**Kick-off: outdoor junction box**

Electrical wholesalers want a small weatherproof junction box from us. Installers use it to join cables on outside walls and ceilings, often from a ladder.

**Numbers**
- 500,000 a year, at a factory cost of no more than $1.40.
- No larger than 95 x 95 mm on the wall and 60 mm deep, with at least 180 ml free inside.
- At most 100 g, so that the 100 boxes in a carton weigh no more than 10 kg.

**Cables**
- Two from each side and two from behind, round, 5 to 10 mm, pushed in by hand. Unused entries stay sealed.
- Every side entry must also take a standard M20 x 1.5 gland (24 mm across flats, washer up to 23 mm) from outside, with no nut to hold inside.

**Fitting**
- Ordinary 4 mm wall screws, heads up to 8 mm across and 3 mm high.
- Our terminal carrier must fit inside: four 3 mm screws on a 28 mm square.
- The lid opens or closes within 20 seconds with a 1.0 x 5.5 mm flat screwdriver. Nothing may drop, and the fitter must see whether it is locked.
- The lid's fastenings survive 1 N m from the screwdriver. The lid survives 250 N leaned on its middle.

**Environment**
- IP66, -25 to +60 C, full sun.
- Encloses 400 V circuits; housing plastics pass the 750 C glow-wire test.

**Our plant**
We are a plastics moulder. The slides in our tools draw straight only, and we can spare 20 seconds of hand assembly a box.

The designer's answer:

**What the box has to withstand**

Four cases govern: water jets on the lid joint and ten entries; 1 N m at a lid fastening; 250 N on the lid's middle; and years of steady gasket pressure on plastic that creeps. For the gasket I aim at 20 to 30% squeeze.

**Fitting eight glands and four screws into 95 mm**

1. **Entries side by side, 31 mm apart.** A 24 mm hexagon measures 27.7 mm over its corners, so neighbours clear by 3.3 mm. With the axes 17 mm above the back, they clear the wall by 3.1 mm. Stacking two entries puts the upper axis at 44.7 mm and its seat's edge at 56 mm; with 19 mm of lid above, the box is 75 mm deep, against 60 allowed.

2. **Wall screw and lid fastener share one corner tower.** External ears for 8 mm heads take about 10 mm a side, leaving a 75 mm body. The corner towers take 15 mm at each end, so 45 mm remains, but two M20 bores at 27.7 mm pitch span almost 48 mm. In the shared tower the screw goes in first, through an 8.4 mm throat. The fastener ends 4.4 mm above the screw's seat, which clears a 3 mm head.

3. **The seal runs inboard of the towers.** A seal round the outside would leave four wall screws and four fasteners as eight leak paths. Here the line passes 7.2 mm from each fastener's axis, and none of the eight needs a seal.

**Closing the lid from a ladder**

4. **Four captive quarter-turn fasteners.** Screws with 10 mm of engagement at 1.8 mm pitch need 5.6 turns each: about 44 half-turn strokes, or 44 seconds at one a second. A quarter turn is one stroke a corner. Raised pointers are meant to show the state against wide and narrow ticks.

5. **Ramps, then flat lands.** Two lugs on each shank run under ramps that fall 3.1 mm in 47 degrees. A bevel lowers each lug's leading edge by another 0.65 mm. The lid rests 1.2 mm high on its gasket, so about 2.5 mm remains to catch a tipped corner. At the lugs' 4.8 mm mean radius the slope is 38 degrees, too steep to hold by friction. After 62 degrees of turn the lugs therefore reach flat lands, which give no torque back. I estimate 38 N a corner. With friction of 0.3, the ramp takes 38 x 4.8 x tan(38 + 17) = 260 N mm and the collar about 60, or 0.3 N m in all.

6. **PA6-GF30 fasteners.** The neck is 6.4 mm across with a 4 mm core. At 1 N m its shear stress is 1,000 x 3.2 / 140 = 23 MPa. PP yields in shear near 15 MPa, so it would twist off.

7. **Retention in the lid.** Two sprung fingers catch 0.6 mm behind each shank. Four nibs on the neck click into the fingers' barbs at both marks.

**Keeping jets out for years**

8. **Narrow rim, soft gasket.** A rim with a 0.7 mm tip sinks 1.2 mm into a 4.2 mm gasket of 15 Shore A TPE: 29%. The narrow tip keeps the closing force low. The lid's skirt overlaps the rim by 4.4 mm and shields the gasket from jets and sun. If the lid is pushed, the skirt lands on the base after 0.9 mm and limits the squeeze.

9. **A stiff lid.** The fasteners pull only at the corners, so the sides bow between them. An inner wall 1.4 mm thick and 11 mm deep stiffens them.

10. **A domed top.** A flat 2 mm lid, clamped at 38 mm radius and loaded over a 5 mm radius, sees 3 x 250 x 1.4 / (2 pi x 4) x ln(7.6) = 85 MPa. PP yields near 25. A flat lid would need 3.7 mm and cool more than three times as long. The 2 mm dome rises about 9 mm instead.

**Ten entries within 20 seconds of hand work**

11. **Soft membranes moulded in place.** Ten loose grommets at 3 seconds each take 30 seconds. One TPE moulding closes all ten entries, joined by strips along the floor. Each centre is a skin 0.35 mm thick and 4 mm across. At about 5 MPa it bursts at pi x 4 x 0.35 x 5 = 22 N, within reach of a hand-pushed cable. The skin tears out as wide as it is, so it must be narrower than the thinnest cable. A 5 mm cable stretches the 4 mm hole by 5 / 4 - 1 = 25%; a 5.6 mm skin would leave a gap of 0.3 mm all round it, through which water could reach 400 V joints.

12. **Threads moulded in the wall.** An entry's axis is only 12 mm from the tower wall inside, so a locknut 27.7 mm over its corners couldn't turn. Pads thicken the 3.5 mm wall to 4.5 mm, which gives three turns, 4 mm of them at full height.

**Plastic for base and lid**

13. **UV-stable PP impact copolymer, in a 750 C glow-wire grade.** It is cheap, tough in the cold and fuses to TPE. Polycarbonate is a third denser: even if base and lid were only half of the 89 g, the box would reach 104 g.

**Making the pieces**

- **Base:** injection moulded, with four side slides. Tapping would mean four million threads a year, and our slides can't unscrew. A robot therefore sets eight loose steel sleeves on the slides' pins; they leave with the part and are spun out at once. Pins from front and back meet in each tower to form the ramps, which leaves openings in the back, outside the seal.
- **Membranes:** second shot on the cold base, through one hole in the floor that the TPE then plugs. A second set of sleeves protects the threads.
- **Lid:** straight pull, gated at the dome's centre so that it shrinks evenly.
- **Gasket:** second shot in the lid, gated at its inner margin, clear of the sealing line.
- **Fastener:** split jaws form neck and lugs; a core from the tip keeps the walls even.
- **Bought parts:** none. Screws, glands and terminals are the fitter's.

**Order of assembly**

1. Mould the base, spin out the sleeves and let it lie a day.
2. Screw in the second sleeves, mould the membranes and spin the sleeves out. Gauge the threads and look for pinholes.
3. Mould the lid, then its gasket.
4. Press in four fasteners, pointers at the open mark.
5. Set the lid on the base. Lock and leak-test samples.

**Check against the brief**

- Size: met, 85 x 85 x 51 mm against 95 x 95 x 60.
- Free volume: met, about 206 ml against 180. The base gives 191 ml up to the rim and the lid adds some 32; pads, soft parts and the inner wall take about 17.
- Mass: met, 89 g against 100, but without the strap, the thicker dome and the stiffer inner wall, which together may add 11 g at most.
- Cables: room met, 15.4 mm free at the sides and 13.6 mm behind. Push-in force and grip to be tested. Every cable is wider than the skin and must also stretch the thicker funnel round it. A 10 mm cable opens the 4 mm hole to 2.5 times its width, so trials must show that it still goes in by hand.
- Glands: met for thread, 23 mm seat and room for the hexagons to turn. Room for a spanner beside a fitted neighbour or the wall is to be tested.
- Wall screws: met, with a 4.5 mm hole for the 4 mm screw, and an 8.4 mm throat and 4.4 mm of height for its 8 x 3 mm head.
- Terminal carrier: met for its screws, with four floor bosses on a 28 mm square; its outline is still to be checked.
- Lid time: four quarter turns, in 6.2 x 1.4 mm slots that take the 5.5 x 1.0 mm blade; to be tested.
- Nothing drops: missed in part. The fasteners stay in the lid, but the lid comes off loose, and the fitter must hold it. It can fall on someone below the ladder and injure them, so before release a strap must be added to tie it to the base. Still to be worked out are anchors that our straight-drawn tools can form, a length that lets the lid hang clear of the opening, and room for the strap to fold away from gasket, cables and terminals. The model below has no strap yet.
- State visible: not shown. The pointer turns 90 degrees from the wide tick to the narrow one, but both ticks are black on black and only 0.2 mm deep. Fitters must try to read them from a ladder; if they can't, the pointer and ticks need a contrasting colour.
- 1 N m: to be tested. The lugs press the PP stops at about 17 MPa, a margin near 1.5 on yield at room temperature. The margin at +60 C, where PP is weaker, has still to be worked out.
- 250 N on the lid: to be tested. I estimate first yield from about 255 N under a lasting point load, so there is almost no margin, and none to spare for heat. The dome's 2 mm crown must be thickened before release, by an amount to be calculated for a hot lid.
- IP66, insulation at 400 V, temperature, sun and glow wire: to be tested.
- Hand work: about 15 seconds at 3 seconds a move, 18 with a strap that is hooked in at one end; to be tested.
- Cost: not costed. PP, moulded threads and moulded-in seals serve it; sleeve handling is the open item.

**Trade-offs, and what they leave open**

- At the middle of each side I estimate 24% squeeze when new and 17% after long creep, below my 20% aim. That isn't settled: the lid's inner wall must be made deeper or thicker until the aged squeeze reaches 20%. The 1.2 mm draw-down is there to keep a reserve.
- The 0.35 mm skin is easy to pierce, and as easy to damage. A torn one lets water in at an unused entry, so handling trials must show that skins stay whole, or they must be made thicker.
- Membranes give no strain relief; that needs a gland.
- The click won't carry a fastener home from a few degrees short; the hand must turn it to the stop.

design.py (build123d, millimetres) builds the pieces and their assembly, and ends with product, the parts list, where each made piece names the folder of its shop programs. Its other words: bodies: what moves as one, the first standing still; joins: how the copies of a body hold; joints: a tree, each at 0 in the pose drawn; holds_by: the pair that keeps a setting, or hand, or load; stops: copies that meet at the end of a range; followers: pushed along until they touch; order: each copy with the way it comes from, and how far; show: about six seconds of the product at work; comes_out: pulls right out; limbs: a latch, tab or flap that bends as part of its piece; yearly: how many are made in a year; spec: the ratings, loads, sizes and flows of such a product.

FILE: design.py
"""Weatherproof junction box: two-shot base and lid, four captive quarter-turn fasteners."""

from functools import cache
from itertools import pairwise
from math import atan, degrees, radians, sqrt, tan

from build123d import *

# Wall clip, wall screws, glands and terminals are accessories and are left out

# Base
SIDE, HEIGHT, CORNER_R = 85, 51, 7.3
CORNER = SIDE / 2 - CORNER_R  # x and y of each fastener's axis
LEDGE, SEAM, BORDER = 31.7, 0.9, 42  # the base's shoulder, the gap above it, the lid's flat top
DRAFT = 0.5
FLUTES, FLUTE_PITCH, FLUTE_R, FLUTE_DEPTH, FLUTE_BLEND = 8, 3.1, 1.2, 0.4, 0.9  # round each corner
FLOOR, FLOOR_R = 2.6, 0.5
RIB_T, RIB_REACH, RIB_TOP = 1.2, 2.2, 34  # one at the middle of each wall
BOSS_PITCH, BOSS_D, BOSS_H, BOSS_HOLE = 28, 6.5, 7, 2.4  # a terminal carrier's 3 mm screws engage 6 mm

# Entries: moulded ISO metric M20 x 1.5 - 6H, for cable glands to EN 62444, which need no locknut
THREAD_D, THREAD_PITCH, THREAD_PLAY = 20, 1.5, 0.1
ENTRY_PITCH, ENTRY_Z, ENTRY_DEPTH, MOUTH_D, MOUTH_ANGLE, GLAND_SEAT_D = 31, 17, 4.5, 20.4, 25, 23
DISC_D, DISC_DEPTH, DISC_RIM = 16.4, 3.3, 0.5  # the membrane's dished face; for a gland it is cut out along the groove round it
PIERCE_D, PIERCE_T = 4, 0.35  # the skin at its centre is narrower than a 5 mm cable and bursts at about 22 N, thickness
PAD_D, MEMBRANE_D, MEMBRANE_T = 25, 27, 0.9  # each membrane caps its pad, so that its edge is held in shear
JACKET_R, JACKET_TOP = 8.7, 23  # and is tied to its neighbour round the tower
REAR_AT, REAR_D, REAR_LIP, REAR_LIP_T, REAR_LINING = 22, 16, 1.5, 1, 1.2  # two membranes that clasp the floor
STRIP_W, STRIP_T = 5, 1.2  # floor strips that feed the membranes
FEED_AT, FEED_D = 6, 3  # the second shot enters through the floor and plugs this hole

# Lid seal: one closed line that runs inboard of the corner towers
SEAL_HALF, SEAL_CORNER_R, SEAL_BEND_R = 39.4, 7.2, 3
RIM_TIP, RIM_FOOT, RIM_NOSE = 0.7, 1.6, 0.3  # a narrow edge, so that the lid closes with about 40 N a corner
GASKET_OUT, GASKET_IN, GASKET_T, SQUEEZE = 1.5, 1.8, 4.2, 1.2
BULGE = 1.3  # free room along the gasket's inner side
GIRDER_T, GIRDER_H, GIRDER_R = 1.4, 11, 0.5  # an inner wall that keeps the lid's sides from bowing off the rim

# Lid, with z = 0 at the edge of its skirt
LID_Z = LEDGE + SEAM
LID_H, LID_DRAFT, LID_EDGE_R = BORDER - LID_Z, 1.5, 0.5
DOME_D, LINE_W, LINE_H = 77, 0.8, 0.25
MARK_AT, MARK_L, MARK_DEPTH, OPEN_MARK_W, LOCKED_MARK_W = 9, 2.2, 0.2, 1.1, 0.5
LID_WALL, DOME_ROOM_D = 2, 69
RELIEF_AT, RELIEF_D = 7.3, 1.6  # against sink beside each fastener
FINGER_R, FINGER_W, FINGER_L, FINGER_TAPER = 5.4, 5.5, 8, 2.5  # two springs below each fastener's bore
BARB, BARB_LAND, BARB_LEAD, SLIT_ARC = 0.6, 1, 1.3, 46
CEILING = LID_H - LID_WALL
GASKET_Z = LID_Z + CEILING - GASKET_T
RIM_TOP = GASKET_Z + SQUEEZE

# Fastener, with z = 0 at the lid's top and +x toward the box's corner
HEAD_D, HEAD_H, CROWN_D = 13.5, 1.1, 6.6
BRIM_GAP, BRIM_T = 0.15, 0.4  # the brim clears the lid and is thick enough to fill
SLOT_L, SLOT_W, SLOT_DEPTH = 6.2, 1.4, 3.6  # for an ISO 2380 blade of 1.0 x 5.5 at 1 N m, depth
POINTER_W, POINTER_TIP, POINTER_H, POINTER_ANGLE = 2.2, 6.3, 1.3, 225
COLLAR_D, COLLAR_FOOT_D, COLLAR_H = 12.5, 11, 1  # it bears on the lid
FLARE_D, FLARE_H = 8.6, 3  # the shank's wall round the slot
SHANK_D, SHANK_L, TIP_CHAMFER, CORE_D, CORE_DEPTH = 8, 35, 0.5, 4.6, 31.5
LUG_R, LUG_ARC, LUG_POINT, BEVEL_ARC = 5.3, 40, 1.2, 10  # a pointed foot, and a bevel at the ramp's slope
NIB, NIB_R, NIB_AT, NIB_PLAY = 2, 0.4, 2.55, 0.05  # four on the neck click into the barbs at both marks
PLAY = 0.2  # a side
BORE_R, BARB_R, SLIT_R = SHANK_D / 2 + PLAY, SHANK_D / 2 - BARB, LUG_R + PLAY

# Bayonet in each tower: funnels lead the lugs into two notches, and ramps draw them down onto flat lands
TURN = 90
LAND_Z, LEAD_IN, RAMP_FROM, LAND_FROM = 15, 3.4, 20, 72  # angles from the notch
FUNNEL_Z, SHELF_Z, FUNNEL_TO, NOTCH_ARC = 19.5, 22.8, 66, 50
TOWER_BORE_R, POCKET_R, SHUT_OFF = 5.7, 5.75, 2
THROAT_D, SCREW_HOLE = 8.4, 4.5  # a 4 mm wall screw's head presses the floor straight onto the wall
RISE = LEAD_IN / (LAND_FROM - RAMP_FROM)  # mm a degree

UP, DOWN = (Align.CENTER, Align.CENTER, Align.MIN), (Align.CENTER, Align.CENTER, Align.MAX)
CORNERS = PolarLocations(CORNER * sqrt(2), 4, 45).locations
WALLS = [Rot(Z=90 * k) * Location(Plane.XZ.offset(SIDE / 2)) * Pos(0, ENTRY_Z) for k in range(4)]  # +z points out
ENTRIES = [wall * Pos(side * ENTRY_PITCH / 2, 0) for wall in WALLS for side in (-1, 1)]
PAD_FACE = Pos(Z=-ENTRY_DEPTH) * Rot(X=DRAFT)  # seen from an entry's mouth
PADS = [entry * PAD_FACE for entry in ENTRIES]
REAR_ENTRIES = PolarLocations(REAR_AT, 2, 90).locations


def lean(height, angle=DRAFT):
    return height * tan(radians(angle))


def seal_outline(out):
    """All that lies within the seal line, grown by out."""
    half, r = SEAL_HALF + out, SEAL_CORNER_R - out
    with BuildSketch() as outline:
        Rectangle(2 * half, 2 * half)
        with GridLocations(4 * CORNER, 4 * CORNER, 2, 2):
            RectangleRounded(2 * (CORNER + r), 2 * (CORNER + r), r, mode=Mode.SUBTRACT)
        fillet([v for v in outline.vertices() if max(abs(v.X), abs(v.Y)) > CORNER + 1], max(SEAL_BEND_R + out, GIRDER_R))
    return outline.sketch


def seal_band(inner, outer):
    with BuildSketch() as band:
        add(seal_outline(outer))
        add(seal_outline(inner), mode=Mode.SUBTRACT)
    return band.sketch


def fluted_outline():
    with BuildSketch() as outline:
        RectangleRounded(SIDE, SIDE, CORNER_R)
        for k in range(FLUTES):
            run = (k - (FLUTES - 1) / 2) * FLUTE_PITCH  # along the wall from the corner's middle
            turn = max(-45, min(45, degrees(run / CORNER_R)))
            spot = Rot(Z=turn) * Pos(CORNER_R + FLUTE_R - FLUTE_DEPTH, run - radians(turn) * CORNER_R)
            with Locations([corner * spot for corner in CORNERS]):
                Circle(FLUTE_R, mode=Mode.SUBTRACT)
        offset(amount=-FLUTE_BLEND)
        offset(amount=FLUTE_BLEND)
    return outline.sketch


def sector(inner, outer, start, arc):
    with BuildSketch() as ring:
        Circle(outer)
        Circle(inner, mode=Mode.SUBTRACT)
        rays = [Vector(2 * outer, 0).rotate(Axis.Z, start + k * arc / 2) for k in range(3)]
        Polygon((0, 0), *rays, align=None, mode=Mode.INTERSECT)
    return ring.sketch


def notches(r, arc):
    """The two openings that pass a fastener's lugs."""
    with BuildSketch() as pair:
        with PolarLocations(0, 2, 90):
            add(sector(CORE_D / 2, r, -arc / 2, arc))
    return pair.sketch


def fan(*steps):
    """A block that winds clockwise from +y round a fastener's axis, through steps of (angle, bottom, top)."""
    with BuildPart() as block:
        for angle, bottom, top in steps:
            with BuildSketch(Plane.XZ.rotated((0, 0, 90 - angle))):
                with Locations((CORE_D / 2, bottom)):
                    Rectangle(CORNER_R, top - bottom, align=Align.MIN)
        loft(ruled=True)
    return block.part


def nibs(count, play=0):
    with BuildSketch() as points:
        with PolarLocations(NIB_AT, count):
            RectangleRounded(NIB + 2 * play, NIB + 2 * play, NIB_R, rotation=45)
    return points.sketch


def arch(d):
    """Round over an entry, and running down into the floor so that the core draws."""
    drop = ENTRY_Z - FLOOR / 2
    with BuildSketch() as outline:
        Circle(d / 2)
        Trapezoid(d + 2 * lean(drop, 1), drop, 89, align=(Align.CENTER, Align.MAX))
    return outline.sketch


def cap(d, z, top):
    """Half the section of a dome that stands at z."""
    with BuildSketch() as section:
        with BuildLine():
            TangentArc((0, top), (d / 2, z), tangent=(1, 0))
            Polyline((d / 2, z), (0, z), (0, top))
        make_face()
    return section.sketch


@cache
def room():
    """The hollow of the base, round its entry pads, wall ribs and floor bosses, with the second shot's feed hole."""
    with BuildPart() as hollow:
        with BuildSketch(Plane.XY.offset(RIM_TOP)):
            add(seal_outline(-RIM_TIP / 2))
        extrude(amount=FLOOR - RIM_TOP, taper=DRAFT)
        fillet(hollow.edges().group_by(Axis.Z)[0], FLOOR_R)
        with BuildSketch(*PADS):
            add(arch(PAD_D))
        extrude(amount=ENTRY_DEPTH / 2, mode=Mode.SUBTRACT)
        with BuildSketch(Plane.XY.offset(FLOOR)):
            with PolarLocations(SEAL_HALF - RIM_TIP / 2, 4):
                Rectangle(2 * RIB_REACH, RIB_T + 2 * lean(RIB_TOP - FLOOR))
        extrude(amount=RIB_TOP - FLOOR, taper=DRAFT, mode=Mode.SUBTRACT)
        with BuildSketch(Plane.XY.offset(FLOOR)):
            with GridLocations(BOSS_PITCH, BOSS_PITCH, 2, 2):
                Circle(BOSS_D / 2)
                Circle(BOSS_HOLE / 2, mode=Mode.SUBTRACT)
        extrude(amount=BOSS_H, taper=DRAFT, mode=Mode.SUBTRACT)
        with Locations((FEED_AT, 0, FLOOR / 2)):
            Cylinder(FEED_D / 2, FLOOR)
    return hollow.part


@cache
def tower_from_above():
    """The tower's bore, with two funnelled shelves that leave the notches and the wall screw's throat."""
    with BuildPart() as shelves:
        with PolarLocations(0, 2):
            add(fan((RAMP_FROM, 0, FUNNEL_Z), (FUNNEL_TO, 0, SHELF_Z), (180 - FUNNEL_TO, 0, SHELF_Z), (180 - RAMP_FROM, 0, FUNNEL_Z)))
        with BuildSketch(Plane.XY.offset(SHELF_Z)):
            Circle(THROAT_D / 2 + lean(SHELF_Z - FLOOR))
            add(notches(CORNER_R, NOTCH_ARC))
        extrude(amount=-SHELF_Z, taper=DRAFT, mode=Mode.SUBTRACT)
    with BuildPart() as bore:
        with Locations((0, 0, FLOOR)):
            Cone(TOWER_BORE_R - lean(LEDGE - FLOOR), TOWER_BORE_R, LEDGE - FLOOR, align=UP)
        add(shelves.part, mode=Mode.SUBTRACT)
    return bore.part


@cache
def tower_from_below():
    """The screw hole, and two pockets that end in a stop, roofed by ramp and land."""
    top, r = LAND_Z + LEAD_IN, THROAT_D / 2 + lean(LAND_Z - FLOOR)
    start, stop = RAMP_FROM - degrees(lean(top, SHUT_OFF) / r), TURN + LUG_ARC / 2 + degrees(lean(LAND_Z) / r)
    with BuildPart() as pocket:
        with BuildSketch():
            add(sector(CORE_D / 2, POCKET_R, 90 - stop, stop))
        extrude(amount=top + 1, taper=DRAFT)
        with BuildSketch():  # the faces on which the two pins shut
            add(sector(r - lean(top, SHUT_OFF), CORNER_R, -TURN / 2, 1.5 * TURN - start))
        extrude(amount=top + 1, taper=SHUT_OFF, mode=Mode.INTERSECT)
        add(fan((0, 0, top), (RAMP_FROM, 0, top), ((RAMP_FROM + LAND_FROM) / 2, 0, top - LEAD_IN / 2),
                (LAND_FROM, 0, LAND_Z), (stop + 5, 0, LAND_Z)), mode=Mode.INTERSECT)
    with BuildPart() as bore:
        Cylinder(SCREW_HOLE / 2, FLOOR, align=UP)
        with PolarLocations(0, 2):
            add(pocket.part)
    return bore.part


@cache
def entry_bore(play=THREAD_PLAY):
    """An entry from its countersunk mouth, at z = 0, to just beyond its pad."""
    major, depth = (THREAD_D + play) / 2, 5 / 16 * THREAD_PITCH / tan(radians(30))
    profile = [(major - depth, 0), (major, 5), (major, 7), (major - depth, 12), (major - depth, 16)]  # ISO 68-1, in sixteenths of a pitch
    rails = [Edge.make_helix(THREAD_PITCH, THREAD_PITCH, r, (0, 0, k / 16 * THREAD_PITCH)) for r, k in profile]
    flanks = [Pos(Z=-n * THREAD_PITCH) * Face.make_surface_from_curves(*pair) for n in range(6) for pair in pairwise(rails)]
    with BuildPart() as bore:
        Cylinder(GLAND_SEAT_D / 2, ENTRY_DEPTH + THREAD_PITCH / 4, align=DOWN)
        split(bisect_by=Shell(flanks), keep=Keep.BOTTOM)
        Cone(0, MOUTH_D / 2, lean(MOUTH_D / 2, MOUTH_ANGLE), align=DOWN)
    return bore.part


def funnel(r, skin, *rim):
    """The hollow that leads a cable from z = 0 to the skin at a membrane's centre."""
    with BuildPart() as hollow:
        with BuildSketch(Plane.XZ):
            Polygon((0, 0), (r, 0), *rim, (PIERCE_D / 2, skin), (0, skin), align=None)
        revolve(axis=Axis.Z)
    return hollow.part


def side_funnel():
    r = DISC_D / 2
    return funnel(r, PIERCE_T - MEMBRANE_T - ENTRY_DEPTH, (r, -DISC_DEPTH), (r - DISC_RIM, -DISC_DEPTH))


def rear_funnel():
    r = REAR_D / 2 - REAR_LINING
    return funnel(r + lean(FLOOR, 3), FLOOR + STRIP_T - PIERCE_T, (r, FLOOR))


def rear_hole():
    with BuildPart() as hole:
        Cylinder(REAR_D / 2, FLOOR, align=UP)
        Cylinder(REAR_D / 2 + REAR_LIP, REAR_LIP_T, align=UP)
    return hole.part


@cache
def lid_bore():
    """The recess for a fastener's collar, its bore with two notched barbs, and the slits for its lugs."""
    end, seat = -FINGER_L, LID_H - COLLAR_H
    with BuildPart() as bore:
        with BuildSketch(Plane.XZ):
            Polygon((0, end), (BORE_R, end), (BORE_R + lean(seat - end), seat - FLARE_H), (FLARE_D / 2 + PLAY, seat),
                    (COLLAR_FOOT_D / 2 + PLAY, seat), (COLLAR_D / 2 + PLAY, LID_H), (0, LID_H), align=None)
        revolve(axis=Axis.Z)
        with BuildSketch(Plane.XZ):
            Polygon((BARB_R, end), (BARB_R + 2 * BARB, end), (BARB_R + 2 * BARB, end + BARB_LAND + 2 * BARB_LEAD), (BARB_R, end + BARB_LAND), align=None)
            mirror(about=Plane.YZ)
        extrude(amount=BORE_R, both=True, mode=Mode.SUBTRACT)
        with BuildSketch(Plane.XY.offset(end)):
            add(nibs(2, NIB_PLAY))
        extrude(amount=FINGER_L)
        with BuildSketch(Plane.XY.offset(LID_H)):
            add(notches(SLIT_R + lean(LID_H), SLIT_ARC))
        extrude(amount=-LID_H, taper=DRAFT)
    return bore.part


@cache
def make_base():
    with BuildPart() as base:
        with BuildSketch(Plane.XY.offset(LEDGE)):
            add(fluted_outline())
        extrude(amount=-LEDGE, taper=DRAFT)
        # Sealing rim
        with BuildSketch(Plane.XY.offset(LEDGE)):
            add(seal_outline(RIM_FOOT - RIM_TIP / 2))
        extrude(amount=RIM_TOP - LEDGE, taper=degrees(atan((RIM_FOOT - RIM_TIP) / (RIM_TOP - LEDGE))))
        add(room(), mode=Mode.SUBTRACT)
        fillet(base.edges().group_by(Axis.Z)[-1], RIM_NOSE)
        with Locations(CORNERS):
            add([tower_from_above(), tower_from_below()], mode=Mode.SUBTRACT)
        # Threaded entries, each in a gland seat that stands square on the drafted wall
        with BuildSketch(*ENTRIES):
            Circle(GLAND_SEAT_D / 2)
        extrude(amount=-ENTRY_DEPTH / 2)
        with Locations(ENTRIES):
            add(entry_bore(), mode=Mode.SUBTRACT)
        with Locations(REAR_ENTRIES):
            add(rear_hole(), mode=Mode.SUBTRACT)
    return base.part


def make_membranes():
    """All ten in one shot, joined by the strips that feed them."""
    with BuildPart() as membranes:
        with BuildSketch():
            Rectangle(SIDE, STRIP_W)
            Rectangle(STRIP_W, SIDE)
            with PolarLocations(SIDE / 2 - ENTRY_DEPTH, 4):
                Rectangle(2 * STRIP_W, ENTRY_PITCH + STRIP_W)
            with Locations(REAR_ENTRIES):
                Circle(REAR_D / 2 + 2 * REAR_LIP)
        extrude(amount=FLOOR + STRIP_T)
        with BuildSketch(*[pad * Pos(Z=-MEMBRANE_T) for pad in PADS]):
            add(arch(MEMBRANE_D))
        extrude(amount=ENTRY_DEPTH)
        with Locations(CORNERS):
            Cone(JACKET_R + lean(JACKET_TOP), JACKET_R, JACKET_TOP, align=UP)
        add(room(), mode=Mode.INTERSECT)
        # The dished discs that stand in the entries
        with BuildSketch(*[entry * Pos(Z=-DISC_DEPTH) for entry in ENTRIES]):
            Circle(DISC_D / 2)
        extrude(amount=DISC_DEPTH - ENTRY_DEPTH - MEMBRANE_T / 2)
        with Locations(ENTRIES):
            add(side_funnel(), mode=Mode.SUBTRACT)
        with Locations(REAR_ENTRIES):
            add(rear_hole())
            add(rear_funnel(), mode=Mode.SUBTRACT)
    return membranes.part


def make_lid():
    top, girder = HEIGHT - LID_Z, -GASKET_IN - BULGE
    diagonal = Plane.XZ.rotated((0, 0, 45))
    with BuildPart() as lid:
        with BuildSketch():
            RectangleRounded(SIDE, SIDE, CORNER_R)
        extrude(amount=LID_H, taper=LID_DRAFT)
        fillet(lid.edges().group_by(Axis.Z)[-1], LID_EDGE_R)
        # Dome, crossed by two fine raised lines
        with BuildSketch(diagonal):
            add(cap(DOME_D, LID_H, top - LINE_H))
        revolve(axis=Axis.Z)
        with BuildPart():
            with BuildSketch(diagonal):
                add(cap(DOME_D + 4 * LINE_H, LID_H, top))
            revolve(axis=Axis.Z)
            with BuildSketch(Plane.XY.offset(LID_H)):
                Rectangle(SIDE, LINE_W)
                Rectangle(LINE_W, SIDE)
            extrude(amount=top, mode=Mode.INTERSECT)
        # The skirt follows the rim; the gasket lies between it and the girder
        with BuildSketch():
            add(seal_outline(GASKET_OUT + lean(CEILING - GASKET_T)))
            with Locations([corner * Pos(0, side * RELIEF_AT) for corner in CORNERS for side in (-1, 1)]):
                Circle(RELIEF_D / 2)
        extrude(amount=CEILING, taper=DRAFT, mode=Mode.SUBTRACT)
        with BuildSketch(Plane.XY.offset(CEILING)):
            add(seal_band(girder - GIRDER_T, girder))
        extrude(amount=-GIRDER_H, taper=DRAFT)
        with BuildSketch(Plane.XZ):
            add(cap(DOME_ROOM_D, CEILING, top - LINE_H - LID_WALL))
        revolve(axis=Axis.Z, mode=Mode.SUBTRACT)
        # Two barbed fingers keep each fastener captive, and hold it at either mark
        with BuildSketch(*CORNERS):
            Circle(FINGER_R)
            Rectangle(2 * CORNER_R, FINGER_W, mode=Mode.INTERSECT)
        extrude(amount=-FINGER_L, taper=FINGER_TAPER)
        with Locations(CORNERS):
            add(lid_bore(), mode=Mode.SUBTRACT)
        # The ticks that each pointer is read by: wide for open, narrow for locked
        with BuildSketch(Plane.XY.offset(LID_H)):
            for angle, width in ((POINTER_ANGLE, OPEN_MARK_W), (POINTER_ANGLE - TURN, LOCKED_MARK_W)):
                with Locations([corner * Rot(Z=angle) * Pos(MARK_AT, 0) for corner in CORNERS]):
                    SlotOverall(MARK_L, width)
        extrude(amount=-MARK_DEPTH, mode=Mode.SUBTRACT)
    return lid.part


def make_gasket():
    with BuildPart() as gasket:
        with BuildSketch():
            add(seal_outline(GASKET_OUT))
        extrude(amount=GASKET_T, taper=DRAFT)
        with BuildSketch():
            add(seal_outline(-GASKET_IN))
        extrude(amount=GASKET_T, taper=DRAFT, mode=Mode.SUBTRACT)
    return gasket.part


def make_fastener():
    r, neck_r, half = SHANK_D / 2, BARB_R - PLAY, LUG_ARC / 2
    neck_foot = -LID_H - FINGER_L - PLAY
    neck_top = neck_foot + BARB_LAND + 2 * PLAY
    foot, land = -SHANK_L, LAND_Z - BORDER
    arrow = Plane.XY.offset(POINTER_H).rotated((0, 0, POINTER_ANGLE))
    with BuildPart() as lug:
        add(fan((-half, foot + LUG_POINT, land), (0, foot, land), (half - BEVEL_ARC, foot + LUG_POINT / 2, land),
                (half, foot + LUG_POINT, land - RISE * BEVEL_ARC)))
        Cylinder(LUG_R, SHANK_L, align=DOWN, mode=Mode.INTERSECT)
    with BuildPart() as fastener:
        # Head, collar, flared shank and neck
        with BuildSketch(Plane.XZ):
            Polygon((0, foot), (r - TIP_CHAMFER, foot), (r, foot + 1.5 * TIP_CHAMFER),
                    (r, neck_foot), (neck_r, neck_foot), (neck_r, neck_top), (r, neck_top + BARB_LEAD),
                    (r, -COLLAR_H - FLARE_H), (FLARE_D / 2, -COLLAR_H), (COLLAR_FOOT_D / 2, -COLLAR_H), (COLLAR_D / 2, BRIM_GAP),
                    (HEAD_D / 2, BRIM_GAP), (HEAD_D / 2, BRIM_GAP + BRIM_T), (CROWN_D / 2, HEAD_H), (0, HEAD_H), align=None)
        revolve(axis=Axis.Z)
        with BuildSketch(Plane.XY.offset(neck_foot)):
            add(nibs(4))
        extrude(amount=neck_top + BARB_LEAD - neck_foot)
        with PolarLocations(0, 2):
            add(lug.part)
        with BuildSketch(Plane.XY.offset(foot)):
            Circle(CORE_D / 2)
        extrude(amount=CORE_DEPTH, taper=1, mode=Mode.SUBTRACT)
        # The slot is the shaft of an arrow, whose point is raised
        with BuildSketch(arrow):
            Polygon((SLOT_L / 2 - PLAY, -POINTER_W / 2), (POINTER_TIP, 0), (SLOT_L / 2 - PLAY, POINTER_W / 2), align=None)
        extrude(amount=BRIM_GAP + BRIM_T - POINTER_H)
        with BuildSketch(arrow):
            Rectangle(SLOT_L, SLOT_W)
        extrude(amount=-SLOT_DEPTH, taper=1, mode=Mode.SUBTRACT)
    return fastener.part

if __name__ == "__main__":
    fastener = make_fastener()
    assembly = Compound(children=[
        Location() * make_base(),  # Base-1
        Location() * make_membranes(),  # Membranes-1
        Pos(Z=LID_Z) * make_lid(),  # Lid-1
        Pos(Z=GASKET_Z) * make_gasket(),  # Gasket-1
        *[Pos(Z=BORDER) * corner * fastener for corner in CORNERS],  # Fastener
    ])

FASTENERS = [f"Fastener-{n}" for n in range(1, 5)]
LOCKS = [f"lock {n}" for n in range(1, 5)]
BACKLASH = (NOTCH_ARC - LUG_ARC) / 2 - degrees(lean(SHELF_Z + SHANK_L - BORDER) / LUG_R)
ON_LAND = LAND_FROM - LUG_ARC / 2 + BEVEL_ARC  # the turn at which a lug leaves its ramp
BLACK = "#39444a plastic"


def locks(angle, lift, seconds):
    return {"move": {**dict.fromkeys(LOCKS, angle), "lift": lift}, "seconds": seconds}

def finger(name, place):
    """The finger that hangs at +x of this place in the lid, and bends outward."""
    axis, root, reach = place.position, (place * Pos(BORE_R, 0)).position, (place * Pos(FINGER_R * sqrt(2), 0)).position
    box = [[min(axis.X, reach.X), min(axis.Y, reach.Y), -FINGER_L - 1], [max(axis.X, reach.X), max(axis.Y, reach.Y), -0.1]]
    return {"name": name, "of": "Lid-1", "box": box, "at": [root.X, root.Y, LID_Z], "axis": list(-Plane(place).y_dir), "range": [0, 3]}


FINGERS = [(finger(f"{lock} {side} finger", corner * Rot(Z=angle)), copy)
           for lock, copy, corner in zip(LOCKS, FASTENERS, CORNERS) for side, angle in (("outer", 0), ("inner", 180))]

product = {
    "name": "Weatherproof junction box",
    "yearly": 500000,
    "pieces": {
        # Base and lid: a black, UV-stable impact copolymer that passes a 750 C glow wire
        "Base": {"folder": "base", "material": "PP", "finish": BLACK},
        "Membranes": {"folder": "membranes", "material": "TPE", "finish": BLACK},  # a 50 Shore A grade that fuses to PP
        "Lid": {"folder": "lid", "material": "PP", "finish": BLACK},
        "Gasket": {"folder": "gasket", "material": "TPE", "finish": BLACK},  # a 15 Shore A grade that fuses to PP
        "Fastener": {"folder": "fastener", "material": "PA6-GF30", "finish": BLACK},
    },
    "bodies": {"base": ["Base-1", "Membranes-1"], "lid": ["Lid-1", "Gasket-1"], **{lock: [copy] for lock, copy in zip(LOCKS, FASTENERS)}},
    # The snap only keeps a fastener captive, and leaves it free to turn
    "joins": [["Membranes-1", "Base-1", "overmould"], ["Gasket-1", "Lid-1", "overmould"], *[[copy, "Lid-1", "snap"] for copy in FASTENERS]],
    "joints": [
        {"name": "lift", "type": "slide", "on": "base", "moves": "lid", "at": [0, 0, LID_Z], "axis": [0, 0, 1], "range": [-SEAM, 40], "comes_out": True},
        # Each ramp draws its corner down; if the first one tips the lid, the screwdriver's push seats the far corner
        *[{"name": lock, "type": "hinge", "on": "lid", "moves": lock, "at": list((Pos(Z=BORDER) * corner).position), "axis": [0, 0, -1],
           "range": [-BACKLASH, TURN], "holds_by": [copy, "Lid-1"]} for lock, copy, corner in zip(LOCKS, FASTENERS, CORNERS)],
    ],
    "limbs": [limb for limb, _ in FINGERS],
    "followers": [{"joint": limb["name"], "between": [limb["name"], copy], "toward": -1} for limb, copy in FINGERS],
    "stops": [{"joint": "lift", "at": -SEAM, "between": ["Lid-1", "Base-1"]},
              *[{"joint": lock, "at": at, "between": [copy, "Base-1"]} for lock, copy in zip(LOCKS, FASTENERS) for at in (-BACKLASH, TURN)]],
    # Membranes and gasket are moulded where they lie, not pushed in
    "order": [
        {"put": ["Base-1"]},
        {"put": ["Membranes-1"], "from": [0, 0, 1], "travel": 40},
        {"group": "cover", "steps": [{"put": ["Lid-1"]},
                                     {"put": ["Gasket-1"], "from": [0, 0, -1], "travel": 15},
                                     {"put": FASTENERS, "from": [0, 0, 1], "travel": 40}]},
        {"put": ["@cover"], "from": [0, 0, 1], "travel": 35},
    ],
    "show": [locks(0, 40, 1.6), locks(0, SQUEEZE, 1.6), locks(ON_LAND - SQUEEZE / RISE, SQUEEZE, 0.7), locks(ON_LAND, 0, 0.6),
             locks(TURN, 0, 0.5), locks(TURN, 0, 1)],
    # The box is empty: 400 V is what it is rated to enclose, not a supply
    "spec": {"size": [SIDE, SIDE, HEIGHT], "grams": 89, "ip": 66, "volts": 400, "mates": [["Base-1", "M20x1.5"]],
             "loads": [*[{"joint": lock, "newton_metres": 1} for lock in LOCKS], {"on": "Lid-1", "newtons": 250, "way": [0, 0, -1]}]},
}
